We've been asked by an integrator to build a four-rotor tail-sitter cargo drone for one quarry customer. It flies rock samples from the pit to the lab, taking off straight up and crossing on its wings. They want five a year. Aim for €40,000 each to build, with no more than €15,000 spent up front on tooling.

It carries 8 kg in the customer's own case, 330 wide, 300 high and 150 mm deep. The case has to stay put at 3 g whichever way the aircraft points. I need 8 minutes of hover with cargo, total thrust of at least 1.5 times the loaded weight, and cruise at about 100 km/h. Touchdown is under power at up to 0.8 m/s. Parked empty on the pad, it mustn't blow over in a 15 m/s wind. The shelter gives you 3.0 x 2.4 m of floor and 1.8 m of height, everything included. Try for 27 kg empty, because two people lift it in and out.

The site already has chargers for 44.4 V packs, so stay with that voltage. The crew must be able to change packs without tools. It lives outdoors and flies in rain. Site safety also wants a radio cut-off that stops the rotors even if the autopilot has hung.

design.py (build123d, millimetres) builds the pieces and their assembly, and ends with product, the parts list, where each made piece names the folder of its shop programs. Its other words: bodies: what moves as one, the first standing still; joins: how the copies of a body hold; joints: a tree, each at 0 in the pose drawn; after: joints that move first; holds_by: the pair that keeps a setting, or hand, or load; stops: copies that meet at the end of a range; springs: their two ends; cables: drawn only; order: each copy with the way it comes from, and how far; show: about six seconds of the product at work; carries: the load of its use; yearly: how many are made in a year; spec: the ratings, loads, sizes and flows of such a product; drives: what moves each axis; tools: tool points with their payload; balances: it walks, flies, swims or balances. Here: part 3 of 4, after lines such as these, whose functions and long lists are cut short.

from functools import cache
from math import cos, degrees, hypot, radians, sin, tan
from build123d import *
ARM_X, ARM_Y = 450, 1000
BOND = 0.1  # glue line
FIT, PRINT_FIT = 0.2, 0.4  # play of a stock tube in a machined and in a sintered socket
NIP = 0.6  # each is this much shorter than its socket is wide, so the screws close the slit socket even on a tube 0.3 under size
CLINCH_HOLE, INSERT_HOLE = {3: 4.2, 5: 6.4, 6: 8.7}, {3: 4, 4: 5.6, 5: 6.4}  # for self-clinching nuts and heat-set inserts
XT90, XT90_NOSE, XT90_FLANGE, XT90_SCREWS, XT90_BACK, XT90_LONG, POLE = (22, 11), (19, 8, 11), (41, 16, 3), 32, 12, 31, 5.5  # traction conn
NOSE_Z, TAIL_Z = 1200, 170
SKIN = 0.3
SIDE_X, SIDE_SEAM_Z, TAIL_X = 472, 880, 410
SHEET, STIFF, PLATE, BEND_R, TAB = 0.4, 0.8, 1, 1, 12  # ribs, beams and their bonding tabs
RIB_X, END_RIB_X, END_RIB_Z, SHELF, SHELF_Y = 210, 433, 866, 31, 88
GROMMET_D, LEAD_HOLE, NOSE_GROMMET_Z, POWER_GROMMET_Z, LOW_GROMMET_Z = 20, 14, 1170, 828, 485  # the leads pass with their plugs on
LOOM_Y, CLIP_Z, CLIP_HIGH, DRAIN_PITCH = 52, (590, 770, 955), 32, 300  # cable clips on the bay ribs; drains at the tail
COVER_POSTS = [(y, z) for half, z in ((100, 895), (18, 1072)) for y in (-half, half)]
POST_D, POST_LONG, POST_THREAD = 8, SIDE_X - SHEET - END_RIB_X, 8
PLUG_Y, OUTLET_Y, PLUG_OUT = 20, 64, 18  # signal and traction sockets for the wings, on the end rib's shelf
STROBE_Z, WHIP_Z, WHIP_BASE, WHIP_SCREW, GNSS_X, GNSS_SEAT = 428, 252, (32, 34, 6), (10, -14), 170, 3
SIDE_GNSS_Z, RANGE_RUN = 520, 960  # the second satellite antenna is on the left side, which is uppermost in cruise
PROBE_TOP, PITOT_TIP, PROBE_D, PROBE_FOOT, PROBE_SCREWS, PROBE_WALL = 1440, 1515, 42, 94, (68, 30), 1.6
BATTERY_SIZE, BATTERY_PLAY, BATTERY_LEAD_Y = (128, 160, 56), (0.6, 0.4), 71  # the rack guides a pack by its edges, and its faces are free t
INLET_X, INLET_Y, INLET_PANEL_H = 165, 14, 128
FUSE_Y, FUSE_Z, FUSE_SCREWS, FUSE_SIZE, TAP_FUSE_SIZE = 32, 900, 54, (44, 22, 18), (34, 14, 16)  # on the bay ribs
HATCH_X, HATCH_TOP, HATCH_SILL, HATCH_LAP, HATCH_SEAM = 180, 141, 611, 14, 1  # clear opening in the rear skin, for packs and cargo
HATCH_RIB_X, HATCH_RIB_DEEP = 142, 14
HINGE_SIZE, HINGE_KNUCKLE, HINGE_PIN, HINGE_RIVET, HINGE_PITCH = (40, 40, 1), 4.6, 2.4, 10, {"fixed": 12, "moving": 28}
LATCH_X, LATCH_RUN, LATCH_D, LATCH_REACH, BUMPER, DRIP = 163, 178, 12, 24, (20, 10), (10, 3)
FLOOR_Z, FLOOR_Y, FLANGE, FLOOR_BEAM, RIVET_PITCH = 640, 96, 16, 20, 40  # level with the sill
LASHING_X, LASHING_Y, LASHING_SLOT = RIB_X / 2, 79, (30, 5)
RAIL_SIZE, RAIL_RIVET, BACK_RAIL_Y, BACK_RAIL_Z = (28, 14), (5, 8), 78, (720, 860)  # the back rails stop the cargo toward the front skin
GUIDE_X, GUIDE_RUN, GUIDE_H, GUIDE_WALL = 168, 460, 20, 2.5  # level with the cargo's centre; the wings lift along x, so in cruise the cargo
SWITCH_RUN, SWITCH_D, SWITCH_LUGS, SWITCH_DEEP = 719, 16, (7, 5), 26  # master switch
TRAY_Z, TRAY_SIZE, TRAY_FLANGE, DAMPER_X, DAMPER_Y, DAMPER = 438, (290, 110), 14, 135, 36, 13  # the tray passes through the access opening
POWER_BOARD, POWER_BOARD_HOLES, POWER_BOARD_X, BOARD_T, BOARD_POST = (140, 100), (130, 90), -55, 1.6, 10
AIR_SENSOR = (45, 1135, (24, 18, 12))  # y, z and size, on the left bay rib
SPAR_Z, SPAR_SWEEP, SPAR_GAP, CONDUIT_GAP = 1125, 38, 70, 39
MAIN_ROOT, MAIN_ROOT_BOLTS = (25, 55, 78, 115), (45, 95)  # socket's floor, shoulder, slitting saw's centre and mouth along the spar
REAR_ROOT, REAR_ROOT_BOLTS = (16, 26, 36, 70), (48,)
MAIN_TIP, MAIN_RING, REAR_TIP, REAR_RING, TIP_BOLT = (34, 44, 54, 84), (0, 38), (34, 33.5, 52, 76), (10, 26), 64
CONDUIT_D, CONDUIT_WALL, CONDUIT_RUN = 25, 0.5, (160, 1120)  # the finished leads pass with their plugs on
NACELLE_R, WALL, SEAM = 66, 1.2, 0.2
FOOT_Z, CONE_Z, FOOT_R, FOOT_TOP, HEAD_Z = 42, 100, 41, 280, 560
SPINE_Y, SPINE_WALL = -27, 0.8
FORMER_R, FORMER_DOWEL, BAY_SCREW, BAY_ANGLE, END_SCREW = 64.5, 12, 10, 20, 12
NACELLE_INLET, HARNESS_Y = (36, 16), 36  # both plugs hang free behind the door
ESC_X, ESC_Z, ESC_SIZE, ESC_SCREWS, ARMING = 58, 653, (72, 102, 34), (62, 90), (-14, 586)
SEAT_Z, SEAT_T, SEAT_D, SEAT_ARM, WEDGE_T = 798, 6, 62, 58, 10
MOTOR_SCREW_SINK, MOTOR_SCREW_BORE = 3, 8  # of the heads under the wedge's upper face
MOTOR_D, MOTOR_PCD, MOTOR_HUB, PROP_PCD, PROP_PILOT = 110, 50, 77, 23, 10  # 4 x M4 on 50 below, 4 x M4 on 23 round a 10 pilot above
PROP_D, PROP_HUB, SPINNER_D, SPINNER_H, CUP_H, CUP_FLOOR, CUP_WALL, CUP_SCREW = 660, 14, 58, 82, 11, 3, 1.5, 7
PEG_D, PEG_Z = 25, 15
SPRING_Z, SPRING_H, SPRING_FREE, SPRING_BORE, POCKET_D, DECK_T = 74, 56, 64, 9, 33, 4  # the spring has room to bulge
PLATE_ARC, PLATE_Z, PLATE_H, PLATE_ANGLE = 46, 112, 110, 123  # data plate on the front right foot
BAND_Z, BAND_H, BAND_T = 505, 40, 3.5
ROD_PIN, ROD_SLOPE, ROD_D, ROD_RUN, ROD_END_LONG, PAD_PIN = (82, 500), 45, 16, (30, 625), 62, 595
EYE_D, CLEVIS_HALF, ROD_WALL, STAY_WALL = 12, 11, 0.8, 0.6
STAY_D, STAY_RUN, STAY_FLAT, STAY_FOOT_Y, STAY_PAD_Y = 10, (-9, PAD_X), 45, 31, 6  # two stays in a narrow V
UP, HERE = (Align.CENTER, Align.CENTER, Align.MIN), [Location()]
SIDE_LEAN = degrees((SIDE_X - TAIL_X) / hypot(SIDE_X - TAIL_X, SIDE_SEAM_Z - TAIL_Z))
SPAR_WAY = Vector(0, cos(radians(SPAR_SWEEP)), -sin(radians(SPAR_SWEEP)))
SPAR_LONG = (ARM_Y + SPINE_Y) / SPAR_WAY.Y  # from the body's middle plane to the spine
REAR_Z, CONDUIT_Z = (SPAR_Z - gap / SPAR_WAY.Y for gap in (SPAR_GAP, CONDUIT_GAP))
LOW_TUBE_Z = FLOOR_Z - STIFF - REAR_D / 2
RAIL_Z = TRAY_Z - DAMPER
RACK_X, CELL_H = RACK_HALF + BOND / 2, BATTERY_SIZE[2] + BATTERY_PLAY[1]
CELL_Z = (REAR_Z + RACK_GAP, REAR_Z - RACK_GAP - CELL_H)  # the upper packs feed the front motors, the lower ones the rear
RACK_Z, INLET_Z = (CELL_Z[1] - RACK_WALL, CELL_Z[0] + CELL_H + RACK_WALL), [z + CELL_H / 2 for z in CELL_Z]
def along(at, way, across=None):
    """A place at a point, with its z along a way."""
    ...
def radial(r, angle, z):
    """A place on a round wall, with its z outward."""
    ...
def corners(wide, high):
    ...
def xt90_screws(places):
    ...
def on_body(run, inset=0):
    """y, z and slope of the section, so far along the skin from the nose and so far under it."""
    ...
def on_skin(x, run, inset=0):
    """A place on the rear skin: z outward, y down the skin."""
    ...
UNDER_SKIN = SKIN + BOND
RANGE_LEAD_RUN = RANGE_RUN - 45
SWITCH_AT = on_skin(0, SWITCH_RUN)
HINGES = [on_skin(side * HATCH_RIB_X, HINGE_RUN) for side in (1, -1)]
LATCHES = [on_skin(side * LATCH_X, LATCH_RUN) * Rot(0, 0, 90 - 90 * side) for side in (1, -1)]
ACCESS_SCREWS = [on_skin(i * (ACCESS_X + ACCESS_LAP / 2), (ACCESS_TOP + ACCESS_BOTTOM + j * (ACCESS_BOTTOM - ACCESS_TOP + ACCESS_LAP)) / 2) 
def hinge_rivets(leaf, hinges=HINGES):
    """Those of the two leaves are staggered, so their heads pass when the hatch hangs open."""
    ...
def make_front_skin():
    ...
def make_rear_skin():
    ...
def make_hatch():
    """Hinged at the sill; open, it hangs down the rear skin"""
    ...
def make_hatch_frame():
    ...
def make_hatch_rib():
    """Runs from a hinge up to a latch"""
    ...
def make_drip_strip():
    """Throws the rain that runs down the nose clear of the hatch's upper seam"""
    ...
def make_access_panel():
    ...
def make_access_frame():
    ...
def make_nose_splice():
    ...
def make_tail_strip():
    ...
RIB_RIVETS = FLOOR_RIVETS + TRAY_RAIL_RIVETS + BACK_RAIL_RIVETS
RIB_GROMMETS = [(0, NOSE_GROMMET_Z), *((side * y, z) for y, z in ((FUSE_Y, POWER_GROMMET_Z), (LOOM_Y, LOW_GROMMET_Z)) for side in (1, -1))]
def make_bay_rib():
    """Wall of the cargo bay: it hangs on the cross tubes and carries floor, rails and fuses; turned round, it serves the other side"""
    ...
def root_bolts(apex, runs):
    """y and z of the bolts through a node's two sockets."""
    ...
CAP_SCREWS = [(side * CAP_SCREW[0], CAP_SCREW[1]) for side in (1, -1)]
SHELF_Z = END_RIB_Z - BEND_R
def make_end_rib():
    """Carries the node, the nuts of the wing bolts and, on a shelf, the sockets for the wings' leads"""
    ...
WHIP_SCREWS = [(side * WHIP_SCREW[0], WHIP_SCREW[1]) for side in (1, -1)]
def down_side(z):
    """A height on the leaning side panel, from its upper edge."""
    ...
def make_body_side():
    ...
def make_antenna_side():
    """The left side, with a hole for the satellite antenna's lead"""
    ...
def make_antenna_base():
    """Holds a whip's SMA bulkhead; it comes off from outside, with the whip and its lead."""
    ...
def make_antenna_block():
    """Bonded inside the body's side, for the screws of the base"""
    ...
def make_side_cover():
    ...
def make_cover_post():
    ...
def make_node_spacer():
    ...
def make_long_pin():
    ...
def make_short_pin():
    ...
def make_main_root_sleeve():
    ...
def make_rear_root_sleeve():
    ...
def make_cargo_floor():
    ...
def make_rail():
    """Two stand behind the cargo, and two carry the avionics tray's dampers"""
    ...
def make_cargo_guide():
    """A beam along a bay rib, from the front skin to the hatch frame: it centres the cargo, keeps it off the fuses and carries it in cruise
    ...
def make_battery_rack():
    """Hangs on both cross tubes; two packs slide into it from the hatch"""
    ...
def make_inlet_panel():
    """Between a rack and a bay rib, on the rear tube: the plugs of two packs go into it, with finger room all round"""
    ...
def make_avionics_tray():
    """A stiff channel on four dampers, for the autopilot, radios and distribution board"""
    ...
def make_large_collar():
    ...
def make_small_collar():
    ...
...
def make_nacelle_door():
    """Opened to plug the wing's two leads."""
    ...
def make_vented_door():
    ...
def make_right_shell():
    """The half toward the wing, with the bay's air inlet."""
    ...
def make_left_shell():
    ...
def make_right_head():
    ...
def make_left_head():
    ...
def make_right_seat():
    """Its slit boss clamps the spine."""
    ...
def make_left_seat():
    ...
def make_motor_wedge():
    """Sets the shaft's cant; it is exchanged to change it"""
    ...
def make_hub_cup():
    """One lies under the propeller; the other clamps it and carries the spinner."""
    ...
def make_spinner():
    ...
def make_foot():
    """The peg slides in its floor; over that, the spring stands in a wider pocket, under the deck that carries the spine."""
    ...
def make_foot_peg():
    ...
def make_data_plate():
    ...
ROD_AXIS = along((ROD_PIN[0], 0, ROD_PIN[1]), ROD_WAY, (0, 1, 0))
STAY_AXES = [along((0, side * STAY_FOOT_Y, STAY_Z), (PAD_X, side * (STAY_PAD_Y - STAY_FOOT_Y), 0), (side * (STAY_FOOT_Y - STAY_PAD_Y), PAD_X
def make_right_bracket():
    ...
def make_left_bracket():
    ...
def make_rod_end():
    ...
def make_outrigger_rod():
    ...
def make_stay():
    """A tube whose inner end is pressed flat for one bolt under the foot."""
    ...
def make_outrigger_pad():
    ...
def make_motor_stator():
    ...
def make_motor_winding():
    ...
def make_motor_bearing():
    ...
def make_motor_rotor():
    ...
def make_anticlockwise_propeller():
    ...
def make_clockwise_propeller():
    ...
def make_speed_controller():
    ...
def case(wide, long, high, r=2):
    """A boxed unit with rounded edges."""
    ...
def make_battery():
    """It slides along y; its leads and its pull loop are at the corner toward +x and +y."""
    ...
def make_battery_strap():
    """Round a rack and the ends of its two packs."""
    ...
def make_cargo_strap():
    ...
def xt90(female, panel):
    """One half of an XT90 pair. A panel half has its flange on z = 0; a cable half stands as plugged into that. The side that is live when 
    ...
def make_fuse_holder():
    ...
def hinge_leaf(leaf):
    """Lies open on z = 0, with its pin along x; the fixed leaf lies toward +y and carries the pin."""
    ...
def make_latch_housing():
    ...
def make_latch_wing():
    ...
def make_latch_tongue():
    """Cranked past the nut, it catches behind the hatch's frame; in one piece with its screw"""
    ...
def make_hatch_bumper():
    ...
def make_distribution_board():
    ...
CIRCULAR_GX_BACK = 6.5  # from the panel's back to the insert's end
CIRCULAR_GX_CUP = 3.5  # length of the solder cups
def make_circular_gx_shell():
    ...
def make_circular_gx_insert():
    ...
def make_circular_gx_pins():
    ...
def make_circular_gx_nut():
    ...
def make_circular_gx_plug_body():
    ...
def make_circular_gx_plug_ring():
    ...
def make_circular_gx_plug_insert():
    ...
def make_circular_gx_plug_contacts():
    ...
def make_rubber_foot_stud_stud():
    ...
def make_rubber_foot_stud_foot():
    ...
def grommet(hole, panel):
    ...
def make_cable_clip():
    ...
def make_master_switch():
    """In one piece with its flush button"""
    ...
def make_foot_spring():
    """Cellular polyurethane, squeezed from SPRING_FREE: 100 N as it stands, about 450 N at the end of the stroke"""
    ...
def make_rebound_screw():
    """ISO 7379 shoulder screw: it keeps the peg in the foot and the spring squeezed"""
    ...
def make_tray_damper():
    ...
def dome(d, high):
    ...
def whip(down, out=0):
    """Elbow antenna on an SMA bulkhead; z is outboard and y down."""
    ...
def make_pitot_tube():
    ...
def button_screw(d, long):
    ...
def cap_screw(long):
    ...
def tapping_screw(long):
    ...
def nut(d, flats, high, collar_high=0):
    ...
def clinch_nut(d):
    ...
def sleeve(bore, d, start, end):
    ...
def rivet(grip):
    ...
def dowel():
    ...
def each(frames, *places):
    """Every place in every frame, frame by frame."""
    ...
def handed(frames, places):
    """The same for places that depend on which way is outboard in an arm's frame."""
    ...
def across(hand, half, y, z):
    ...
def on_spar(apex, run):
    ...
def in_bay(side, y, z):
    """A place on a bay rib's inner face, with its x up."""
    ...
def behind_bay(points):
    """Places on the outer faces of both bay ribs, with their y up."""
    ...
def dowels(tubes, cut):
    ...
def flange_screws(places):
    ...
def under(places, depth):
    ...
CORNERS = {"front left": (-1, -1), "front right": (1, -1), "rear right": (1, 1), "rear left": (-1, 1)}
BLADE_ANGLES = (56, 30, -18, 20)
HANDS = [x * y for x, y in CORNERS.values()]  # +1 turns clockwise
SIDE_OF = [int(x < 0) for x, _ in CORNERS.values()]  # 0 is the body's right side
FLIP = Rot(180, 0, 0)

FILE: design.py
SIDES, TURNED_OVER = [Location(), Rot(0, 0, 180)], [Location(), Rot(0, 180, 0)]
ARMS = [Pos(x * ARM_X, 0) * Rot(0, 0, 90 - 90 * y) for x, y in CORNERS.values()]
NACELLES = each(ARMS, Pos(0, ARM_Y))
HEADS = handed(NACELLES, lambda hand: [Rot(0, 0, 90 - 90 * hand)])
SEATS = each(HEADS, Pos(0, 0, SEAT_Z))
WEDGES = each(SEATS, Pos(0, 0, SEAT_T))
MOTORS = each(WEDGES, WEDGE_TOP)
ROTORS = [motor * Rot(0, 0, angle) for motor, angle in zip(MOTORS, BLADE_ANGLES)]
HUBS = each(ROTORS, Pos(0, 0, MOTOR_HUB + CUP_FLOOR))
BAY_RIBS = each(SIDES, along((RIB_X, 0, 0), (1, 0, 0), (0, 1, 0)))
END_RIBS = each(SIDES, along((END_RIB_X, 0, 0), (-1, 0, 0), (0, -1, 0)))
BODY_SIDES = each(SIDES, Pos(SIDE_X, 0, SIDE_SEAM_Z) * Rot(0, SIDE_LEAN, 0) * along((0, 0, 0), (-1, 0, 0), (0, -1, 0)))
WHIPS, STROBES = (each(BODY_SIDES, Pos(0, down_side(z)) * FLIP) for z in (WHIP_Z, STROBE_Z))
SIDE_GNSS, SIDE_PANELS = BODY_SIDES[1] * Pos(0, down_side(SIDE_GNSS_Z)) * FLIP, ("Body side", "Antenna side")
NOSE_TUBE_AT = [along((0, 0, SPAR_Z), (1, 0, 0), (0, 1, 0))]
SPARS = [each(ARMS, along((0, 0, z), SPAR_WAY, (1, 0, 0))) for z in (SPAR_Z, REAR_Z)]
SPINES = each(NACELLES, *ON_SPINE)
DAMPERS = [Pos(x, y, RAIL_Z) for x, y in corners(2 * DAMPER_X, 2 * DAMPER_Y)]
ON_TRAY = Pos(0, 0, TRAY_Z + PLATE)
BOARD_POSTS = [ON_TRAY * Pos(POWER_BOARD_X + x, y) for x, y in corners(*POWER_BOARD_HOLES)]
PACK_INLETS = [along((x * INLET_X, INLET_Y, INLET_Z[y > 0]), (0, 1, 0), (0, 0, 1)) for x, y in CORNERS.values()]
FUSES = [in_bay(x, y * FUSE_Y, FUSE_Z) for x, y in CORNERS.values()]
FUSE_FEET = each(FUSES, *(Pos(k * FUSE_SCREWS / 2, 0) for k in (1, -1)))
SHELF_X = END_RIB_X + PLUG_OUT - ARM_X
ROOT_OUTLETS = handed(ARMS, lambda hand: [Pos(hand * SHELF_X, OUTLET_Y, SHELF_Z) * Rot(0, 0, 90)])
ROOT_SOCKETS = handed(ARMS, lambda hand: [Pos(hand * SHELF_X, PLUG_Y, SHELF_Z - PLATE)])
UPPER_FORMER = Pos(0, 0, HEAD_Z) * Rot(0, 180, 0)
TIP_INLETS = handed(NACELLES, lambda hand: [UPPER_FORMER * FORMER_INLETS[hand]])
TIP_SOCKETS = each(NACELLES, UPPER_FORMER * Pos(0, HARNESS_Y))
ARMING_SOCKETS = each(HEADS, ARMING_FACE)
HARNESS_SOCKET, HARNESS_PLUG = ("Socket shell", "Socket insert", "Socket pins"), ("Plug body", "Plug ring", "Plug insert", "Plug contacts")
RIBS, TAIL_RIBS = ("Root rib", "Inner rib", "Outer rib", "Tip rib"), ("Root tail rib", "Inner tail rib", "Outer tail rib")
TIP_BOLTS = [(half, *on_spar(apex, SPAR_LONG - TIP_BOLT)) for half, apex in ((MAIN_HALF, SPAR_Z), (REAR_HALF, REAR_Z))]
MAIN_ROOT_PINS, REAR_ROOT_PIN = [on_spar(SPAR_Z, run) for run in MAIN_ROOT_BOLTS], on_spar(REAR_Z, *REAR_ROOT_BOLTS)
CROSS_PINS = [*((MAIN_HALF, ARM_Y + SPINE_Y, z) for z in SPINE_BOLTS), *TIP_BOLTS]  # half width, y, z
RANGEFINDER = Pos(0, on_body(RANGE_RUN)[0] + 16.5 + PRINT_FIT / 2, on_body(RANGE_RUN)[1] + 11 - BOND) * FLIP
UNITS = {"Autopilot": (74, -29, (95, 44, 31)), "Data radio": (92, 18, (70, 38, 15)), "Cut-off receiver": (37, 25, (30, 50, 14))}  # x, y and size on the tray

PLACES = {
    "Bay rib": BAY_RIBS,
    "Nose tube": NOSE_TUBE_AT,
    "Rear tube": [along((0, 0, REAR_Z), (1, 0, 0))],
    "Floor tube": [along((0, 0, LOW_TUBE_Z), (1, 0, 0))],
    "Large collar": each(BAY_RIBS, Pos(0, SPAR_Z, SHEET + BOND)),
    "Collar dowel": dowels(NOSE_TUBE_AT, NOSE_TUBE),
    "Small collar": each(BAY_RIBS, *(Pos(0, z, SHEET + BOND) for z in (REAR_Z, LOW_TUBE_Z))),
    "Cargo floor": [Pos(0, 0, FLOOR_Z)],
    "Rail": [*(Pos(0, y, RAIL_Z) for y in (-DAMPER_Y, DAMPER_Y)), *(along((0, -BACK_RAIL_Y, z), (0, 1, 0), (1, 0, 0)) for z in BACK_RAIL_Z)],
    "Rivet": behind_bay(RIB_RIVETS),
    "Cargo guide": each([Pos(0, 0, on_body(GUIDE_RUN)[1])], *TURNED_OVER),
    "Cargo strap": each(SIDES, Pos(LASHING_X, 0, FLOOR_Z)),
    "Grommet": each(BAY_RIBS, *(Pos(y, z) for y, z in RIB_GROMMETS)),
    "Skin grommet": [on_skin(0, RANGE_LEAD_RUN, SKIN)],
    "Cable clip": behind_bay([(-LOOM_Y, z) for z in CLIP_Z]),
    "Battery rack": [Pos(RACK_X, 0), Pos(-RACK_X, 0)],
    "Battery": [Pos(x * RACK_X, 0, CELL_Z[y > 0] + BATTERY_SIZE[2] / 2) * TURNED_OVER[x < 0] for x, y in CORNERS.values()],
    "Battery strap": [Pos(RACK_X, 0), Pos(-RACK_X, 0)],
    "Inlet panel": each([Pos(0, 0, REAR_Z)], *TURNED_OVER),
    "Pack inlet": PACK_INLETS,
    "Pack inlet screw": flange_screws(PACK_INLETS),
    "Pack plug": PACK_INLETS,
    "Fuse holder": FUSES,
    "Fuse screw": each(FUSE_FEET, Pos(0, 0, 3)),
    "Fuse nut": under(FUSE_FEET, SHEET),
    "Tap fuse": [in_bay(side, 0, FUSE_Z) for side in (1, -1)],
    "Airspeed sensor": [in_bay(-1, *AIR_SENSOR[:2]) * Rot(0, 0, 90)],
    "Tray damper": DAMPERS,
    "Damper nut": each(DAMPERS, Pos(0, 0, -STIFF) * FLIP, Pos(0, 0, DAMPER + PLATE)),
    "Avionics tray": [Pos(0, 0, TRAY_Z)],
    "Board spacer": BOARD_POSTS,
    "Spacer screw": under(BOARD_POSTS, PLATE),
    "Board screw": each(BOARD_POSTS, Pos(0, 0, BOARD_POST + BOARD_T)),
    "Distribution board": [ON_TRAY * Pos(POWER_BOARD_X, 0, BOARD_POST)],
    **{name: [ON_TRAY * Pos(x, y)] for name, (x, y, _) in UNITS.items()},
    "End rib": END_RIBS,
    "Main root nut": each(END_RIBS, *(Pos(y, z, PLATE) for y, z in root_bolts(SPAR_Z, MAIN_ROOT_BOLTS))),
    "Rear root nut": each(END_RIBS, *(Pos(y, z, PLATE) for y, z in root_bolts(REAR_Z, REAR_ROOT_BOLTS))),
    "Cap nut": each(END_RIBS, *(Pos(y, z, PLATE) for y, z in CAP_SCREWS)),
    "Cover post": each(END_RIBS, *(Pos(y, z) * FLIP for y, z in COVER_POSTS)),
    "Post screw": each(END_RIBS, *(Pos(y, z, PLATE) for y, z in COVER_POSTS)),
    "Side cover": each(END_RIBS, Pos(0, 0, -POST_LONG) * Rot(0, 180, 0)),
    "Cover screw": each(END_RIBS, *(Pos(y, z, -POST_LONG - SHEET) * FLIP for y, z in COVER_POSTS)),
    "Corner cap": each(SIDES, Pos(ARM_X, 0)),
    "Cap screw": each(END_RIBS, *(Pos(y, z, -3) * FLIP for y, z in CAP_SCREWS)),
    "Main node": each(SIDES, along((ARM_X, 0, SPAR_Z), (-1, 0, 0), (0, -1, 0))),
    "Node spacer": each(END_RIBS, *(Pos(y, z) * FLIP for y, z in root_bolts(REAR_Z, REAR_ROOT_BOLTS))),
    "Root outlet": ROOT_OUTLETS,
    "Outlet screw": flange_screws(ROOT_OUTLETS),
    "Outlet nut": under(xt90_screws(ROOT_OUTLETS), PLATE),
    "Root plug": ROOT_OUTLETS,
    **dict.fromkeys(HARNESS_SOCKET, ROOT_SOCKETS + TIP_SOCKETS),
    "Socket nut": each(ROOT_SOCKETS, Pos(0, 0, PLATE - 2)) + TIP_SOCKETS,
    **dict.fromkeys(HARNESS_PLUG, each(ROOT_SOCKETS + TIP_SOCKETS, Pos(0, 0, 1))),
    **dict.fromkeys(("Nose block", "Nose splice", "Front skin", "Rear skin", "Hatch frame", "Hatch", "Access frame", "Access panel", "Probe mast", "Pitot tube", "Range bracket"), HERE),
    "Hatch rib": [along((side * HATCH_RIB_X - TAB / 2, 0, 0), (1, 0, 0), (0, 1, 0)) for side in (1, -1)],
    **dict.fromkeys(("Fixed leaf", "Moving leaf"), HINGES),
    "Sill rivet": each(hinge_rivets("fixed"), Pos(0, 0, HINGE_SIZE[2])),
    "Hatch rivet": each(hinge_rivets("moving"), Pos(0, 0, HINGE_SIZE[2])),
    **dict.fromkeys(("Latch housing", "Latch wing", "Latch tongue"), LATCHES),
    "Latch nut": under(LATCHES, SHEET + 0.03),
    "Hatch bumper": [on_skin(side * HATCH_RIB_X, SWITCH_RUN) for side in (1, -1)],
    "Drip strip": [on_skin(0, HATCH_TOP - HATCH_LAP - DRIP[0] / 2 - 1, -BOND / 2)],
    "Access nut": under(ACCESS_SCREWS, UNDER_SKIN + PLATE),
    "Access screw": ACCESS_SCREWS,
    "Master switch": [SWITCH_AT],
    "Switch nut": under([SWITCH_AT], UNDER_SKIN + PLATE),
    "Tail strip": [Pos(0, 0, TAIL_Z)],
    "Body side": BODY_SIDES[:1],
    "Antenna side": BODY_SIDES[1:],
    "Antenna block": under(each(WHIPS, Pos(0, WHIP_SCREW[1])), SHEET + BOND),
    "Antenna base": WHIPS,
    "Antenna screw": each(WHIPS, *(Pos(x, y, WHIP_BASE[2] / 2) for x, y in WHIP_SCREWS)),
    "Data antenna": each(WHIPS[:1], Pos(0, 0, WHIP_BASE[2])),
    "Cut-off antenna": each(WHIPS[1:], Pos(0, 0, WHIP_BASE[2])),
    "Antenna nut": under(WHIPS, 2 - WHIP_BASE[2]),
    "Strobe": STROBES,
    "Probe screw": [Pos(x, y, NOSE_Z + 2) for x, y in corners(*PROBE_SCREWS)],
    "Antenna seat": [Pos(GNSS_X, 0)],
    "Satellite antenna": [Pos(GNSS_X, 0, NOSE_Z + GNSS_SEAT), SIDE_GNSS],
    "Rangefinder": [RANGEFINDER],
    "Main spar": SPARS[0],
    "Rear spar": SPARS[1],

    "Main spar dowel": dowels(SPARS[0], MAIN_SPAR),
    "Rear spar dowel": dowels(SPARS[1], REAR_SPAR),
    "Conduit": each(ARMS, along((0, 0, CONDUIT_Z), SPAR_WAY, (1, 0, 0))),
    **dict.fromkeys((*RIBS, *TAIL_RIBS, "Wing skin"), ARMS),
    "Edge strip": each(ARMS, TE_AXIS),
    "Wing plate": each(ARMS, *PATCHES),
    "Plate rivet": each(ARMS, *each(PATCHES, *each(PATCH_HOLES, Pos(0, 0, SKIN)))),
    "Main root sleeve": handed(ARMS, lambda hand: [across(hand, -MAIN_HALF, *at) for at in MAIN_ROOT_PINS]),
    "Rear root sleeve": handed(ARMS, lambda hand: [across(hand, -REAR_HALF, *REAR_ROOT_PIN)]),
    "Main root bolt": handed(ARMS, lambda hand: [across(hand, MAIN_HALF, *at) for at in MAIN_ROOT_PINS]),
    "Rear root bolt": handed(ARMS, lambda hand: [across(hand, REAR_HALF, *REAR_ROOT_PIN)]),
    "Long pin": handed(ARMS, lambda hand: [across(hand, NIP / 2 - half, y, z) for half, y, z in CROSS_PINS[:-1]]),
    "Short pin": handed(ARMS, lambda hand: [across(hand, NIP / 2 - half, y, z) for half, y, z in CROSS_PINS[-1:]]),
    "Pin screw": each(ARMS, *(across(side, *pin) for pin in CROSS_PINS for side in (1, -1))),
    "Spine": SPINES,
    "Spine dowel": dowels(SPINES, SPINE),
    "Main tip fitting": each(NACELLES, along((0, SPINE_Y, MAIN_TIP_Z), (-1, 0, 0), (0, -1, 0))),
    "Rear tip fitting": each(NACELLES, along((0, SPINE_Y, REAR_TIP_Z), (-1, 0, 0), (0, -1, 0))),
    "Hard point": handed(NACELLES, lambda hand: [Pos(0, 0, BAND_Z) * TURNED_OVER[hand < 0]]),
    "Former": each(NACELLES, Pos(0, 0, FOOT_TOP), UPPER_FORMER),
    "Nacelle inlet": TIP_INLETS,
    "Nacelle inlet screw": flange_screws(TIP_INLETS),
    "Nacelle plug": TIP_INLETS,
    "Vented door": NACELLES[:1],
    "Nacelle door": NACELLES[1:],
    "Door insert": each(NACELLES, *(radial(FORMER_R - 0.1, angle, z) for z in BAY_SCREW_Z for angle in DOOR_ANGLES)),
    "Door screw": each(NACELLES, *(radial(NACELLE_R, angle, z) for z in BAY_SCREW_Z for angle in DOOR_ANGLES)),
    "Shell screw": each(NACELLES, *(radial(NACELLE_R, angle, z) for z in BAY_SCREW_Z for angle in SHELL_ANGLES)),
    "Foot screw": each(NACELLES, *(radial(NACELLE_R, angle, FOOT_TOP - END_SCREW) for angle in END_ANGLES)),
    "Head screw": each(NACELLES, *(radial(NACELLE_R, angle, HEAD_Z + END_SCREW) for angle in END_ANGLES)),
    "Right shell": NACELLES[::2],
    "Left shell": NACELLES[1::2],
    "Right head": HEADS[::2],
    "Left head": HEADS[1::2],
    "Speed controller": each(HEADS, ESC_FACE),
    "Controller screw": each(HEADS, *(ESC_FACE * Pos(x, y, 3) for x, y in corners(*ESC_SCREWS))),
    "Arming socket": ARMING_SOCKETS,
    "Arming socket screw": flange_screws(ARMING_SOCKETS),
    "Arming plug": ARMING_SOCKETS,
    "Right seat": each(NACELLES[::2], Pos(0, 0, SEAT_Z)),
    "Left seat": each(NACELLES[1::2], Pos(0, 0, SEAT_Z)),
    "Ear screw": each(SEATS, *each(EAR_SCREWS, Pos(0, 0, 3))),
    "Seat screw": each(SEATS, *(Pos(x, y) * FLIP for x, y in SEAT_SCREWS)),
    "Motor wedge": WEDGES,
    "Motor screw": under(each(MOTORS, *(Pos(x, y) for x, y in MOTOR_SCREWS)), MOTOR_SCREW_SINK),
    "Motor stator": MOTORS,
    "Motor winding": MOTORS,
    "Motor bearing": each(MOTORS, Pos(0, 0, 4), Pos(0, 0, 38)),
    "Motor rotor": ROTORS,
    "Hub cup": each(HUBS, FLIP, Pos(0, 0, PROP_HUB)),
    "Clockwise propeller": HUBS[::2],
    "Anticlockwise propeller": HUBS[1::2],
    "Propeller screw": each(HUBS, *(Pos(x, y, PROP_HUB + CUP_FLOOR) for x, y in PROP_SCREWS)),
    "Spinner": each(HUBS, Pos(0, 0, PROP_HUB + CUP_H)),
    "Spinner screw": each(HUBS, *(radial(SPINNER_D / 2, angle, PROP_HUB + CUP_SCREW) for angle in (90, 270))),
    "Foot": NACELLES,
    **dict.fromkeys(("Foot spring", "Rebound screw"), each(NACELLES, Pos(0, 0, SPRING_Z))),
    **dict.fromkeys(("Foot peg", "Foot tip", "Foot tip stud"), each(NACELLES, Pos(0, 0, PEG_Z))),
    "Data plate": [NACELLES[1] * Pos(0, 0, PLATE_Z) * Rot(0, 0, PLATE_ANGLE)],
    "Right bracket": NACELLES[::2],
    "Left bracket": NACELLES[1::2],
    "Bracket insert": handed(NACELLES, lambda hand: band_screws(hand, HARD_POINT_R - 0.05)),
    "Bracket screw": handed(NACELLES, lambda hand: band_screws(hand, NACELLE_R + 0.05 + BAND_T)),
    "Rod end": each(HEADS, ROD_AXIS),
    "Outrigger rod": each(HEADS, ROD_AXIS),
    "Outrigger pad": HEADS,
    "Rod bolt": each(HEADS, *(ROD_AXIS * across(1, CLEVIS_HALF, 0, run) for run in (PAD_PIN, 0))),
    "Rod nut": each(HEADS, *(ROD_AXIS * across(-1, CLEVIS_HALF, 0, run) for run in (PAD_PIN, 0))),
    "Stay": each(HEADS, *STAY_AXES),
    "Stay insert": each(HEADS, *(Pos(0, side * STAY_FOOT_Y, FOOT_Z) * FLIP for side in (1, -1))),
    "Stay screw": each(HEADS, *(Pos(0, side * STAY_FOOT_Y, FOOT_Z - 2 * STAY_WALL) * FLIP for side in (1, -1))),
}


def placed(name, part):
    return [place * part for place in PLACES[name]]


if __name__ == "__main__":
    assembly = Compound(children=[
        *placed("Bay rib", make_bay_rib()),  # Bay rib
        *placed("Nose tube", make_nose_tube()),  # Nose tube
        *placed("Rear tube", make_rear_tube()),  # Rear tube
        *placed("Floor tube", make_floor_tube()),  # Floor tube
        *placed("Large collar", make_large_collar()),  # Large collar
        *placed("Collar dowel", dowel()),  # Collar dowel
        *placed("Small collar", make_small_collar()),  # Small collar
        *placed("Cargo floor", make_cargo_floor()),  # Cargo floor
        *placed("Rail", make_rail()),  # Rail
        *placed("Rivet", rivet(SHEET + STIFF)),  # Rivet
        *placed("Cargo guide", make_cargo_guide()),  # Cargo guide
        *placed("Cargo strap", make_cargo_strap()),  # Cargo strap
        *placed("Grommet", grommet(GROMMET_D, SHEET)),  # Grommet
        *placed("Skin grommet", grommet(LEAD_HOLE, SKIN)),  # Skin grommet
        *placed("Cable clip", make_cable_clip()),  # Cable clip
        *placed("Battery rack", make_battery_rack()),  # Battery rack
        *placed("Battery", make_battery()),  # Battery
        *placed("Battery strap", make_battery_strap()),  # Battery strap
        *placed("Inlet panel", make_inlet_panel()),  # Inlet panel
        *placed("Pack inlet", xt90(female=False, panel=True)),  # Pack inlet
        *placed("Pack inlet screw", tapping_screw(9.5)),  # Pack inlet screw
        *placed("Pack plug", xt90(female=True, panel=False)),  # Pack plug
        *placed("Fuse holder", make_fuse_holder()),  # Fuse holder
        *placed("Fuse screw", button_screw(3, 10)),  # Fuse screw
        *placed("Fuse nut", nut(3, 5.5, 2.4, 1.6)),  # Fuse nut
        *placed("Tap fuse", case(*TAP_FUSE_SIZE)),  # Tap fuse
        *placed("Airspeed sensor", case(*AIR_SENSOR[2])),  # Airspeed sensor
        *placed("Tray damper", make_tray_damper()),  # Tray damper
        *placed("Damper nut", nut(3, 5.5, 2.4, 1.6)),  # Damper nut
        *placed("Avionics tray", make_avionics_tray()),  # Avionics tray
        *placed("Board spacer", sleeve(3, 6, 0, BOARD_POST)),  # Board spacer
        *placed("Spacer screw", button_screw(3, 5)),  # Spacer screw
        *placed("Board screw", button_screw(3, 6)),  # Board screw
        *placed("Distribution board", make_distribution_board()),  # Distribution board
        *placed("Autopilot", case(*UNITS["Autopilot"][2])),  # Autopilot
        *placed("Data radio", case(*UNITS["Data radio"][2])),  # Data radio
        *placed("Cut-off receiver", case(*UNITS["Cut-off receiver"][2])),  # Cut-off receiver
        *placed("End rib", make_end_rib()),  # End rib
        *placed("Main root nut", clinch_nut(6)),  # Main root nut
        *placed("Rear root nut", clinch_nut(5)),  # Rear root nut
        *placed("Cap nut", clinch_nut(3)),  # Cap nut
        *placed("Cover post", make_cover_post()),  # Cover post
        *placed("Post screw", button_screw(3, 6)),  # Post screw
        *placed("Side cover", make_side_cover()),  # Side cover
        *placed("Cover screw", button_screw(3, 6)),  # Cover screw
        *placed("Corner cap", make_corner_cap()),  # Corner cap
        *placed("Cap screw", button_screw(3, 8)),  # Cap screw
        *placed("Main node", make_main_node()),  # Main node
        *placed("Node spacer", make_node_spacer()),  # Node spacer
        *placed("Root outlet", xt90(female=True, panel=True)),  # Root outlet
        *placed("Outlet screw", button_screw(3, 10)),  # Outlet screw
        *placed("Outlet nut", nut(3, 5.5, 2.4, 1.6)),  # Outlet nut
        *placed("Root plug", xt90(female=False, panel=False)),  # Root plug
        *placed("Socket shell", make_circular_gx_shell()),  # Socket shell
        *placed("Socket insert", make_circular_gx_insert()),  # Socket insert
        *placed("Socket pins", make_circular_gx_pins()),  # Socket pins
        *placed("Socket nut", make_circular_gx_nut()),  # Socket nut
        *placed("Plug body", make_circular_gx_plug_body()),  # Plug body
        *placed("Plug ring", make_circular_gx_plug_ring()),  # Plug ring
        *placed("Plug insert", make_circular_gx_plug_insert()),  # Plug insert
        *placed("Plug contacts", make_circular_gx_plug_contacts()),  # Plug contacts
        *placed("Nose block", make_nose_block()),  # Nose block
        *placed("Nose splice", make_nose_splice()),  # Nose splice
        *placed("Front skin", make_front_skin()),  # Front skin
        *placed("Rear skin", make_rear_skin()),  # Rear skin
        *placed("Hatch frame", make_hatch_frame()),  # Hatch frame
        *placed("Hatch", make_hatch()),  # Hatch
        *placed("Access frame", make_access_frame()),  # Access frame
        *placed("Access panel", make_access_panel()),  # Access panel
        *placed("Probe mast", make_probe_mast()),  # Probe mast
        *placed("Pitot tube", make_pitot_tube()),  # Pitot tube
        *placed("Range bracket", make_range_bracket()),  # Range bracket
        *placed("Hatch rib", make_hatch_rib()),  # Hatch rib
        *placed("Fixed leaf", hinge_leaf("fixed")),  # Fixed leaf
        *placed("Moving leaf", hinge_leaf("moving")),  # Moving leaf
        *placed("Sill rivet", rivet(HINGE_SIZE[2] + UNDER_SKIN + STIFF)),  # Sill rivet
        *placed("Hatch rivet", rivet(HINGE_SIZE[2] + SHEET)),  # Hatch rivet
        *placed("Latch housing", make_latch_housing()),  # Latch housing
        *placed("Latch wing", make_latch_wing()),  # Latch wing
        *placed("Latch tongue", make_latch_tongue()),  # Latch tongue
        *placed("Latch nut", nut(LATCH_D, 14, 2)),  # Latch nut
        *placed("Hatch bumper", make_hatch_bumper()),  # Hatch bumper
        *placed("Drip strip", make_drip_strip()),  # Drip strip
        *placed("Access nut", clinch_nut(3)),  # Access nut
        *placed("Access screw", button_screw(3, 4)),  # Access screw
        *placed("Master switch", make_master_switch()),  # Master switch
        *placed("Switch nut", nut(SWITCH_D, 19, 2)),  # Switch nut
        *placed("Tail strip", make_tail_strip()),  # Tail strip
        *placed("Body side", make_body_side()),  # Body side
        *placed("Antenna side", make_antenna_side()),  # Antenna side
        *placed("Antenna block", make_antenna_block()),  # Antenna block
        *placed("Antenna base", make_antenna_base()),  # Antenna base
        *placed("Antenna screw", tapping_screw(9.5)),  # Antenna screw
        *placed("Data antenna", whip(80, 75)),  # Data antenna
        *placed("Cut-off antenna", whip(140)),  # Cut-off antenna
        *placed("Antenna nut", nut(6.35, 8, 2)),  # Antenna nut
        *placed("Strobe", dome(24, 12)),  # Strobe
        *placed("Probe screw", tapping_screw(13)),  # Probe screw
        *placed("Antenna seat", make_antenna_seat()),  # Antenna seat
        *placed("Satellite antenna", dome(30, 11)),  # Satellite antenna
        *placed("Rangefinder", case(36, 21, 28)),  # Rangefinder
        *placed("Main spar", make_main_spar()),  # Main spar
        *placed("Rear spar", make_rear_spar()),  # Rear spar
        *placed("Main spar dowel", dowel()),  # Main spar dowel
        *placed("Rear spar dowel", dowel()),  # Rear spar dowel
        *placed("Conduit", make_conduit()),  # Conduit
        *placed("Root rib", make_root_rib()),  # Root rib
        *placed("Inner rib", make_inner_rib()),  # Inner rib
        *placed("Outer rib", make_outer_rib()),  # Outer rib
        *placed("Tip rib", make_tip_rib()),  # Tip rib
        *placed("Root tail rib", make_root_tail_rib()),  # Root tail rib
        *placed("Inner tail rib", make_inner_tail_rib()),  # Inner tail rib
        *placed("Outer tail rib", make_outer_tail_rib()),  # Outer tail rib
        *placed("Wing skin", make_wing_skin()),  # Wing skin
        *placed("Edge strip", make_edge_strip()),  # Edge strip
        *placed("Wing plate", make_wing_plate()),  # Wing plate
        *placed("Plate rivet", rivet(2 * SKIN)),  # Plate rivet
        *placed("Main root sleeve", make_main_root_sleeve()),  # Main root sleeve
        *placed("Rear root sleeve", make_rear_root_sleeve()),  # Rear root sleeve
        *placed("Main root bolt", button_screw(6, 40)),  # Main root bolt
        *placed("Rear root bolt", button_screw(5, 30)),  # Rear root bolt
        *placed("Long pin", make_long_pin()),  # Long pin
        *placed("Short pin", make_short_pin()),  # Short pin
        *placed("Pin screw", button_screw(5, 8)),  # Pin screw
        *placed("Spine", make_spine()),  # Spine
        *placed("Spine dowel", dowel()),  # Spine dowel
        *placed("Main tip fitting", make_main_tip_fitting()),  # Main tip fitting
        *placed("Rear tip fitting", make_rear_tip_fitting()),  # Rear tip fitting
        *placed("Hard point", make_hard_point()),  # Hard point
        *placed("Former", make_former()),  # Former
        *placed("Nacelle inlet", xt90(female=False, panel=True)),  # Nacelle inlet
        *placed("Nacelle inlet screw", tapping_screw(9.5)),  # Nacelle inlet screw
        *placed("Nacelle plug", xt90(female=True, panel=False)),  # Nacelle plug
        *placed("Vented door", make_vented_door()),  # Vented door
        *placed("Nacelle door", make_nacelle_door()),  # Nacelle door
        *placed("Door insert", sleeve(3, INSERT_HOLE[3], -5, 0)),  # Door insert
        *placed("Door screw", button_screw(3, 6)),  # Door screw
        *placed("Shell screw", tapping_screw(9.5)),  # Shell screw
        *placed("Foot screw", tapping_screw(9.5)),  # Foot screw
        *placed("Head screw", tapping_screw(9.5)),  # Head screw
        *placed("Right shell", make_right_shell()),  # Right shell
        *placed("Left shell", make_left_shell()),  # Left shell
        *placed("Right head", make_right_head()),  # Right head
        *placed("Left head", make_left_head()),  # Left head
        *placed("Speed controller", make_speed_controller()),  # Speed controller
        *placed("Controller screw", tapping_screw(9.5)),  # Controller screw
        *placed("Arming socket", xt90(female=True, panel=True)),  # Arming socket
        *placed("Arming socket screw", tapping_screw(9.5)),  # Arming socket screw
        *placed("Arming plug", xt90(female=False, panel=False)),  # Arming plug
        *placed("Right seat", make_right_seat()),  # Right seat
        *placed("Left seat", make_left_seat()),  # Left seat
        *placed("Ear screw", button_screw(3, 10)),  # Ear screw
        *placed("Seat screw", cap_screw(12)),  # Seat screw
        *placed("Motor wedge", make_motor_wedge()),  # Motor wedge
        *placed("Motor screw", cap_screw(10)),  # Motor screw
        *placed("Motor stator", make_motor_stator()),  # Motor stator
        *placed("Motor winding", make_motor_winding()),  # Motor winding
        *placed("Motor bearing", make_motor_bearing()),  # Motor bearing
        *placed("Motor rotor", make_motor_rotor()),  # Motor rotor
        *placed("Hub cup", make_hub_cup()),  # Hub cup
        *placed("Clockwise propeller", make_clockwise_propeller()),  # Clockwise propeller
        *placed("Anticlockwise propeller", make_anticlockwise_propeller()),  # Anticlockwise propeller
        *placed("Propeller screw", cap_screw(30)),  # Propeller screw
        *placed("Spinner", make_spinner()),  # Spinner
        *placed("Spinner screw", tapping_screw(9.5)),  # Spinner screw
        *placed("Foot", make_foot()),  # Foot
        *placed("Foot spring", make_foot_spring()),  # Foot spring
        *placed("Rebound screw", make_rebound_screw()),  # Rebound screw
        *placed("Foot peg", make_foot_peg()),  # Foot peg
        *placed("Foot tip", make_rubber_foot_stud_foot()),  # Foot tip
        *placed("Foot tip stud", make_rubber_foot_stud_stud()),  # Foot tip stud
        *placed("Data plate", make_data_plate()),  # Data plate
        *placed("Right bracket", make_right_bracket()),  # Right bracket
        *placed("Left bracket", make_left_bracket()),  # Left bracket
        *placed("Bracket insert", sleeve(4, INSERT_HOLE[4], -8, 0)),  # Bracket insert
        *placed("Bracket screw", button_screw(4, 12)),  # Bracket screw
        *placed("Rod end", make_rod_end()),  # Rod end
        *placed("Outrigger rod", make_outrigger_rod()),  # Outrigger rod
        *placed("Outrigger pad", make_outrigger_pad()),  # Outrigger pad
        *placed("Rod bolt", button_screw(5, 30)),  # Rod bolt
        *placed("Rod nut", nut(5, 8, 4.7, 1.5)),  # Rod nut
        *placed("Stay", make_stay()),  # Stay
        *placed("Stay insert", sleeve(5, INSERT_HOLE[5], -9.5, 0)),  # Stay insert
        *placed("Stay screw", button_screw(5, 10)),  # Stay screw
    ])


# ======== Joins and order of assembly
def copies(name, k=0, shares=1):
    """The copies of a piece; or those of the k-th side (of 2) or arm (of 4)."""
    count = len(PLACES[name]) // shares
    return [f"{name}-{k * count + i + 1}" for i in range(count)]


def own(k, right, left):
    """An arm's copy of a piece that comes in two hands."""
    return [f"{right if HANDS[k] > 0 else left}-{k // 2 + 1}"]


def joined(how, name, *others):
    """Each copy of a piece with the copies of other pieces that stand in the same part of the aircraft."""
    pairs = []
    for other in others:
        a, b = copies(name), copies(other)
        count = max(len(a), len(b))
        pairs += [[a[i * len(a) // count], b[i * len(b) // count], how] for i in range(count)]
    return pairs


def on_sides(name):
    """A piece's two copies, each glued on its side of the body."""
    return [[copy, *copies(panel), "glue"] for copy, panel in zip(copies(name), SIDE_PANELS)]


def in_frame(frame, move):
    return [round(v, 6) for v in (frame * Pos(*move)).position - frame.position]


def step(what, frame, way, travel):
    return {"put": what if isinstance(what, list) else [what], "from": in_frame(frame, Vector(way).normalized()), "travel": travel}


def numbered(names, k):
    """The parts of one bought unit."""
    return [f"{name}-{k + 1}" for name in names]


def harness_socket(k):
    return [step(numbered(HARNESS_SOCKET, k), PLACES["Socket shell"][k], DOWN, 20), *put([f"Socket nut-{k + 1}"], travel=20)]


def put(names, way=(0, 0, 1), travel=45):
    """One step a copy; way is in the piece's own frame, so a screw comes along its axis."""
    return [step(name, PLACES[name.rpartition("-")[0]][int(name.rpartition("-")[2]) - 1], way, travel) for name in names]


def fit(*names, share=(), way=(0, 0, 1), travel=45):
    return put([copy for name in names for copy in copies(name, *share)], way, travel)


def group(name, steps, frame, way, travel):
    return [{"group": name, "steps": [{"put": steps[0]["put"]}, *steps[1:]]}, step("@" + name, frame, way, travel)]


def threaded(name):
    return [{"put": [strap], "in_place": "threaded"} for strap in copies(name)]


DOWN, REAR = (0, 0, -1), (0, 1, 0)
HATCH_PARTS, LATCH_PARTS = ("Hatch", "Hatch rib", "Moving leaf", "Hatch rivet", "Latch housing", "Latch nut"), ("Latch wing", "Latch tongue")


def hatch_order():
    """On the rear skin, while both its sides are open to the riveter."""
    latches = [step(numbered(("Latch housing", "Latch wing"), k), latch, (0, 0, 1), 20) for k, latch in enumerate(LATCHES)]
    hinges = [step(numbered(("Fixed leaf", "Moving leaf"), k), hinge, (0, 0, 1), 20) for k, hinge in enumerate(HINGES)]
    hatch = fit("Hatch") + fit("Hatch rib", way=(-1, 0, 0)) + latches + fit("Latch nut") + hinges + fit("Hatch rivet")
    return group("hatch", hatch, Location(), REAR, 60) + fit("Sill rivet") + fit("Latch tongue", way=DOWN)


def body_order():
    steps = [{"put": ["Bay rib-1"]}, *fit("Cargo floor", "Rail", way=(-1, 0, 0)), *put(["Bay rib-2"]), *fit("Rivet", "Grommet", "Cable clip", travel=20)]
    steps += fit("Inlet panel", way=(-1, 0, 0)) + fit("Battery rack", way=REAR, travel=150) + fit("Nose tube", "Rear tube", "Floor tube", travel=950)
    steps += fit("Large collar", "Small collar", travel=280) + fit("Collar dowel", "Nose block", "Pack inlet", "Pack inlet screw", "Fuse holder", "Fuse screw", "Fuse nut", "Tap fuse", "Airspeed sensor")
    nuts = copies("Damper nut")
    tray = fit("Avionics tray", "Board spacer", "Spacer screw", "Distribution board", "Board screw", *UNITS)
    steps += fit("Tray damper") + put(nuts[::2]) + [{"group": "avionics", "steps": [{"put": tray[0]["put"]}, *tray[1:]]}, {"put": ["@avionics"], "path": [[0, 0, 8], [0, 200, 0]]}] + put(nuts[1::2])
    steps += threaded("Cargo strap")  # they stay in for good
    for k, side in enumerate(SIDES):
        sockets = [one for arm in range(4) if SIDE_OF[arm] == k for one in harness_socket(arm) + fit("Root outlet", "Outlet screw", "Outlet nut", share=(arm, 4), travel=20)]
        rib = fit("End rib", "Main root nut", "Rear root nut", "Cap nut", share=(k, 2)) + sockets + fit("Cover post", "Post screw", "Node spacer", share=(k, 2))
        steps += group(f"end rib {k + 1}", rib, side, (1, 0, 0), 60)
    steps += fit("Main node", way=DOWN) + fit("Nose splice") + fit("Front skin", way=(0, -1, 0), travel=150) + fit("Cargo guide", way=(-1, 0, 0)) + fit("Tail strip", way=REAR)
    for k, side in enumerate(SIDES):
        steps += group(f"side {k + 1}", fit(SIDE_PANELS[k]) + fit("Antenna block", "Strobe", share=(k, 2)), side, (1, 0, 0), 60)
    skin = fit("Rear skin", "Hatch frame", "Access frame", way=(0, -1, 0)) + fit("Access nut", "Skin grommet", "Master switch", "Switch nut", "Drip strip", "Hatch bumper") + hatch_order()
    steps += group("rear skin", skin, Location(), REAR, 150)
    for k, antenna in enumerate(("Data antenna", "Cut-off antenna")):
        steps += group(f"whip {k + 1}", fit("Antenna base", share=(k, 2)) + fit(antenna) + fit("Antenna nut", share=(k, 2)), WHIPS[k], (0, 0, 1), 45)
    steps += fit("Antenna screw", "Probe mast", "Probe screw", "Pitot tube", "Antenna seat", "Satellite antenna", travel=50) + fit("Range bracket", way=REAR) + fit("Rangefinder")
    return steps + fit("Access panel", way=REAR) + fit("Access screw")


def cross_pins(k):
    return copies("Long pin", k, 4) + copies("Short pin", k, 4)


def arm_order(k, corner):
    here = lambda *names, **words: fit(*names, share=(k, 4), **words)
    formers, screws, bolts, nuts = (copies(name, k, 4) for name in ("Former", "Pin screw", "Rod bolt", "Rod nut"))
    pinned = lambda *which: [one for i in which for one in put([cross_pins(k)[i]], travel=60) + put(screws[2 * i:2 * i + 2])]
    unit = [copy for name in ("Motor stator", "Motor winding", "Motor bearing", "Motor rotor") for copy in copies(name, k, 4)]
    wing = here("Main spar") + here(*RIBS, way=SPAR_WAY, travel=1100) + here("Rear spar", "Conduit", travel=1200) + here("Main spar dowel", "Rear spar dowel") + here(*TAIL_RIBS, way=DOWN)
    wing += here("Edge strip", way=(0, -1, 0)) + here("Wing skin", way=SPAR_WAY, travel=1300) + here("Wing plate", "Plate rivet")
    drive = [{"put": unit}] + here("Motor wedge", way=DOWN) + here("Motor screw") + put(own(k, "Right seat", "Left seat"), DOWN) + here("Seat screw")
    foot = here("Foot", "Stay insert") + here("Foot spring", "Foot peg", way=DOWN, travel=100) + here("Rebound screw", travel=220) + [step(numbered(("Foot tip", "Foot tip stud"), k), NACELLES[k], DOWN, 30)]
    nacelle = here("Spine") + here("Rear tip fitting", "Main tip fitting", way=(0, 1, 0), travel=530) + pinned(0, 1) + put(formers[:1], DOWN, 220) + here("Hard point", way=(0, 0, HANDS[k]), travel=330)
    nacelle += put(formers[1:], DOWN, 270) + here("Spine dowel", "Bracket insert", "Door insert", "Nacelle inlet", "Nacelle inlet screw") + harness_socket(k + 4)
    nacelle += put(own(k, "Right shell", "Left shell"), -SPAR_WAY, 120) + here("Shell screw")
    nacelle += put(own(k, "Right head", "Left head"), travel=260) + here("Head screw", "Speed controller", "Controller screw", "Arming socket", "Arming socket screw")
    nacelle += group(f"{corner} drive", drive, NACELLES[k], (0, 0, 1), 90) + pinned(2) + here("Ear screw")
    nacelle += group(f"{corner} foot", foot, NACELLES[k], DOWN, 220) + here("Foot screw") + put(own(k, "Right bracket", "Left bracket"), (HANDS[k], -1, 0)) + here("Bracket screw")
    outrigger = here("Outrigger pad") + here("Outrigger rod", "Rod end", "Stay", way=DOWN, travel=70) + put(bolts[:1] + nuts[:1])
    plugs = lambda end, name: [step(numbered(HARNESS_PLUG, k + end), PLACES["Plug body"][k + end], (0, 0, 1), 15), *here(name, travel=15)]
    steps = group(f"{corner} wing", wing, ARMS[k], SPAR_WAY, 200) + plugs(0, "Root plug") + here("Main root sleeve", "Rear root sleeve", "Main root bolt", "Rear root bolt")
    steps += group(f"{corner} nacelle", nacelle, ARMS[k], SPAR_WAY, 150) + pinned(3, 4) + plugs(4, "Nacelle plug")
    steps += group(f"{corner} outrigger", outrigger, HEADS[k], (1, 0, 0), 60) + put(bolts[1:] + nuts[1:]) + here("Stay screw", travel=15)
    return steps + put([f"Nacelle door-{k}" if k else "Vented door-1"], REAR, 80) + here("Door screw")


def pack_order():
    """Through the open hatch."""
    steps = fit("Battery", way=REAR, travel=220) + fit("Pack plug", travel=150)
    return [one | {"aside": dict.fromkeys(all_copies(HATCH_PARTS + LATCH_PARTS), [0, 400, 0])} for one in steps] + threaded("Battery strap")


def rotor_order(k):
    cups = copies("Hub cup", k, 4)
    return put(cups[:1], DOWN) + put(own(k, "Clockwise propeller", "Anticlockwise propeller") + cups[1:]) + fit("Propeller screw", "Spinner", "Spinner screw", share=(k, 4))


def all_copies(names, *share):
    return [copy for name in names for copy in copies(name, *share)]


def cable(d, colour, frame, *points):
    """Straight runs between points, with bends of a little over three diameters' radius."""
    points = [(frame * Pos(*point)).position for point in points]
    ways = [(b - a).normalized() for a, b in zip(points, points[1:])]
    through = [(points[0], ways[0])]
    for point, before, after in zip(points[1:], ways, ways[1:]):
        back = 3.2 * d * tan(radians(before.get_angle(after)) / 2)
        through += [(point - before * back, before), (point + after * back, after)]
    through.append((points[-1], ways[-1]))
    return {"d": d, "finish": f"{colour} rubber", "through": [["airframe", [round(v, 2) for v in point], [round(v, 4) for v in way]] for point, way in through]}


def lead(d, colour, *points):
    return cable(d, colour, Location(), *points)


def out_of(place, *reaches):
    """Points along a place's z."""
    return [(place * Pos(0, 0, reach)).position for reach in reaches]


BOARD_PLUGS = {**{corner: (46 * x, 42 * y) for corner, (x, y) in CORNERS.items()}, "Autopilot": (-6, -42), "Signals": (17, -42), "Cut-off receiver": (-24, -42),
               "Data radio": (24, 42), "Strobe": (10, 42), "Right feed": (-6, 42), "Left feed": (-22, 42)}
PLUG_HIGH, SOLDER_CUPS, PLUG_END = 3, CIRCULAR_GX_BACK + CIRCULAR_GX_CUP, XT90_FLANGE[2] + XT90_LONG
POLES = {"red": POLE, "black": -POLE}
LOOM = {"front": (2, -2.7), "rear": (2, 2.7), "nose": (-3.6, -2.5), "red": (-3.2, 1.2), "black": (-3.2, 3.6)}  # each lead's place in a clip: outboard and rearward
LEAD_HIGH = {"front left": 45, "front right": 45, "rear right": 80, "rear left": 70, "Right feed": 135, "Left feed": 70, "supply": 65, "signals": 50, "telemetry": 45, "cut-off": 40, "radio": 50,
             "coaxial": 130, "strobe": 95, "satellite": 70, "side satellite": 160, "airspeed": 70, "tail": 50}  # at which each lead crosses the tray
FUSE_X, LOOM_X, BAY_X = RIB_X - 11, RIB_X + SHEET + CLIP_HIGH, RIB_X - 40


def traction_cables(k):
    """From a pack to its plug, and from the inlet through the fuse to the outlet at the wing's root."""
    (x, y), z, cables = list(CORNERS.values())[k], INLET_Z[k > 1], []
    for colour, pole in POLES.items():
        pole_y, gate_y, back_y, way_x = y * (OUTLET_Y + pole), y * (FUSE_Y + pole / 2), 7 * y - 30 - pole / 2, x * (FUSE_X - 16 * (pole < 0))
        cables.append(lead(5, colour, (x * (RACK_X + BATTERY_SIZE[0] / 2), BATTERY_LEAD_Y, z + pole), (x * INLET_X, BATTERY_LEAD_Y, z + pole), (x * INLET_X, INLET_Y + PLUG_END, z + pole)))
        down = [(x * INLET_X, INLET_Y - XT90_BACK, z + pole), (x * INLET_X, back_y, z + pole), (x * INLET_X, back_y, 958 - pole), (way_x, gate_y, 947 - pole)]
        out = [*((at, gate_y, POWER_GROMMET_Z) for at in (way_x, x * 290)), (x * 400, pole_y, POWER_GROMMET_Z), *((x * (ARM_X + SHELF_X), pole_y, up) for up in (POWER_GROMMET_Z, SHELF_Z - XT90_BACK))]
        fuse = [(way_x, gate_y, FUSE_Z + end * FUSE_SIZE[0] / 2) for end in (1, -1)]
        cables += [lead(5, colour, *down, fuse[0]), lead(5, colour, fuse[1], *out)] if pole > 0 else [lead(5, colour, *down, *out)]
    return cables

def wing_cables(k):
    """Two traction leads and the signal harness lie one over the other in the conduit, pass the rear spar outboard and the spine inboard."""
    h, tip_y, cables = HANDS[k], ARM_Y + SPINE_Y, []
    ends = {"red": (-6, OUTLET_Y + POLE, -h * NACELLE_INLET[0], NACELLE_INLET[1] + POLE), "black": (0, OUTLET_Y - POLE, -h * NACELLE_INLET[0], NACELLE_INLET[1] - POLE), "grey": (6, PLUG_Y, 0, HARNESS_Y)}
    for colour, (aside, root_y, x, y) in ends.items():
        up, past = aside / SPAR_WAY.Y, h * 13.5
        conduit = lambda run, x=0: (x, *on_spar(CONDUIT_Z + up, run))
        turn = [(past, 48, 1040), (past, root_y, 1040)] if aside > 0 else [conduit(root_y / SPAR_WAY.Y, past)]
        root = [(h * SHELF_X, root_y, SHELF_Z + PLUG_END), (h * SHELF_X, root_y, 925), (past, root_y, 960), *turn[::-1], conduit(126, past), conduit(CONDUIT_RUN[0] - 4)]
        tip = [conduit(SPAR_LONG - 85), (-h * 24, tip_y, 322 + up), (x, ARM_Y + y, 322 + up), (x, ARM_Y + y, HEAD_Z - 1 - PLUG_END - (aside <= 0))]
        cables.append(cable(5, colour, ARMS[k], *root, *tip))
    return cables


def head_cables(k):
    h, head, (arming_y, arming_z) = HANDS[k], HEADS[k], ARMING
    back, inlet_z, esc_low, esc_top = ESC_X - XT90_BACK, HEAD_Z - 2 + XT90_BACK, ESC_Z - 33, ESC_Z + ESC_SIZE[1] / 2
    inlet = lambda pole, z: [(-NACELLE_INLET[0], h * (NACELLE_INLET[1] + pole), up) for up in (inlet_z, z)]
    cables = [cable(5, "red", head, *inlet(POLE, arming_z + 6), (24, arming_y + POLE, arming_z), (back, arming_y + POLE, arming_z)),
              cable(5, "red", head, (back, arming_y - POLE, arming_z), (28, arming_y - POLE, arming_z), (28, arming_y - POLE, esc_low), (ESC_X, arming_y - POLE, esc_low)),
              cable(5, "black", head, *inlet(-POLE, esc_low), (36, 0, esc_low), (ESC_X, 0, esc_low)),
              cable(4, "grey", head, (0, h * HARNESS_Y, HEAD_Z + SOLDER_CUPS), (0, h * HARNESS_Y, esc_low), (36, h * 9, esc_low), (ESC_X, h * 9, esc_low))]
    stator = lambda y: [(Pos(0, 0, SEAT_Z + SEAT_T) * WEDGE_TOP * Pos(x, y, 4.5)).position for x in (58, 34.5)]
    return cables + [cable(5, colour, head, (ESC_X + 14, 2 * y, esc_top), (ESC_X + 14, 2 * y, esc_top + 22), (100, 2 * y, 754), (92, 2 * y, 792), *stator(y))
                     for colour, y in (("black", -6), ("#8a8430", 0), ("black", 6))]


def body_cables():
    plug = {name: (PLACES["Distribution board"][0] * Pos(x, y, PLUG_HIGH)).position for name, (x, y) in BOARD_PLUGS.items()}
    top = lambda name, x=0, y=0: (ON_TRAY * Pos(UNITS[name][0] + x, UNITS[name][1] + y, UNITS[name][2][2])).position
    drop = lambda end, name: [(end.X, end.Y, TRAY_Z + LEAD_HIGH[name]), end]
    gate = lambda side, y, z, x: [(side * at, y, z) for at in (x, BAY_X + 15)]

    def loom(side, name, z):
        """Down the clips behind a bay rib, and in under the floor."""
        out, aft = LOOM[name]
        return [(side * (LOOM_X + out), aft - LOOM_Y, z), *gate(side, aft - LOOM_Y, LOW_GROMMET_Z - out, LOOM_X + out)]

    cables = []
    for socket, (corner, (x, y)) in zip(ROOT_SOCKETS, CORNERS.items()):
        low = POWER_GROMMET_Z - 22
        cables.append(lead(5, "grey", *out_of(socket, -SOLDER_CUPS, low - socket.position.Z), *loom(x, corner.split()[0], low), (plug[corner].X + x * 45, y * 12, TRAY_Z + LEAD_HIGH[corner]), *drop(plug[corner], corner)))
    for side, name, y in ((1, "Right feed", -1), (-1, "Left feed", 1)):  # the front right and the rear left pack feed the avionics
        x, face, pole_z, low = side * (RIB_X - 8), RIB_X - TAP_FUSE_SIZE[2], INLET_Z[y > 0] - POLE, POWER_GROMMET_Z - 6
        lug = lambda way: out_of(SWITCH_AT * Pos(side * SWITCH_LUGS[0] / 2, way * SWITCH_LUGS[1] / 2), -SWITCH_DEEP, 3 * way - SWITCH_DEEP - 18)
        out = lambda colour, x: [*((side * at, LOOM[colour][1] - 2.4 - FUSE_Y, low) for at in (x, LOOM_X - 20)), *loom(side, colour, low)]
        cables += [lead(3, "red", (x, y * 24, FUSE_Z - FUSE_SIZE[0] / 2), (x, y * 24, FUSE_Z - 40), (x, 0, FUSE_Z - 40), (x, 0, FUSE_Z - TAP_FUSE_SIZE[0] / 2)),
                   lead(2, "red", (side * face, 0, FUSE_Z), (side * (face - 8), 0, FUSE_Z), (side * (face - 8), 0, low), *out("red", face - 6), (side * 60, 0, 570), *lug(-1)[::-1]),
                   lead(2, "red", *lug(1), plug[name] + (1.25, -20, 40 - 8 * side), plug[name] + (1.25, 0, 20), plug[name] + (1.25, 0, 0)),
                   lead(2, "black", *((side * (INLET_X + 4), at, pole_z) for at in (INLET_Y - XT90_BACK, -6)), *((side * (face - 3), -14, z) for z in (pole_z, low)), *out("black", face), *drop(plug[name] - (1.25, 0, 0), name))]
    links = ((3, plug["Autopilot"], top("Autopilot", -30, -16), "supply"), (3, plug["Signals"], top("Autopilot", -42, -10), "signals"), (3, top("Data radio", -10, 8), top("Autopilot", 8, 14), "telemetry"),
             (4, plug["Cut-off receiver"], top("Cut-off receiver", -8, -18), "cut-off"), (2, plug["Data radio"], top("Data radio", -28, 4), "radio"))
    cables += [lead(d, "grey", *drop(start, name)[::-1], *drop(end, name)) for d, start, end, name in links]
    for side, antenna, strobe, end in zip((1, -1), WHIPS, STROBES, (top("Data radio", 28, 10), top("Cut-off receiver", -8, 18))):
        cables += [lead(3, "black", *out_of(antenna, WHIP_BASE[2] - 9, -70), *gate(side, LOOM_Y - 3, LOW_GROMMET_Z, LOOM_X + 20), *drop(end, "coaxial")),
                   lead(2, "grey", *out_of(strobe, 0, -110), *gate(side, LOOM_Y + 3, LOW_GROMMET_Z, LOOM_X + 20), *drop(plug["Strobe"] + (side, 0, 0), "strobe"))]
    nose = lambda side: [(side * (LOOM_X + LOOM["nose"][0]), 0, NOSE_GROMMET_Z), *loom(side, "nose", SPAR_Z - 5)]
    (sensor_y, sensor_z, (_, long, high)), lens, (entry, middle) = AIR_SENSOR, RANGEFINDER.position + (0, 3.4, 0), out_of(on_skin(0, RANGE_LEAD_RUN), 12, -30)
    past_tray = lambda y, end: [(BAY_X - 8, y, RAIL_Z - 45), (BAY_X - 8, y, TRAY_Z + LEAD_HIGH["tail"]), *drop(end, "tail")]
    cables += [lead(3, "black", (GNSS_X, 0, NOSE_Z + GNSS_SEAT), (GNSS_X, 0, NOSE_GROMMET_Z), *nose(1), *drop(top("Autopilot", 40, -18), "satellite")),
               lead(3, "grey", *((high / 2 - RIB_X, sensor_y, sensor_z + up) for up in (long / 2, 22)), (20 - RIB_X, 0, NOSE_GROMMET_Z), *nose(-1), *drop(top("Autopilot", -15, -18), "airspeed")),
               lead(3, "grey", lens, (0, lens.Y, entry.Z), middle, *past_tray(-8, top("Autopilot", 40, 6))),
               lead(3, "black", *out_of(SIDE_GNSS, 0, -70), *gate(-1, LOOM_Y, LOW_GROMMET_Z + 4, LOOM_X + 20), *drop(top("Autopilot", 40, 16), "side satellite"))]
    return cables + [lead(3, "#d8d8d0", (x / 2, 0, PROBE_TOP - 45), (x, 0, NOSE_Z - 20), (x, 0, NOSE_Z - 38), (x, 28 + x, NOSE_Z - 38), (-BAY_X, sensor_y + x, NOSE_Z - 38), (-BAY_X, sensor_y + x, sensor_z), (high - RIB_X, sensor_y + x, sensor_z)) for x in (-3, 3)]


GREEN, OFF_WHITE, BLACK, NYLON, ANODISED, DARK = "#a9c2a2 paint", "#dcdad0 paint", "#141414 paint", "#e4e1d8 plastic", "aluminium", "black anodised"
HARD, SOFT, STRONG = "aluminium 6061-T6", "aluminium 5052-H32", "aluminium 7075-T6"


def made(material, finish, *names):
    return {name: {"folder": name.lower().replace(" ", "_"), "material": material, "finish": finish} for name in names}
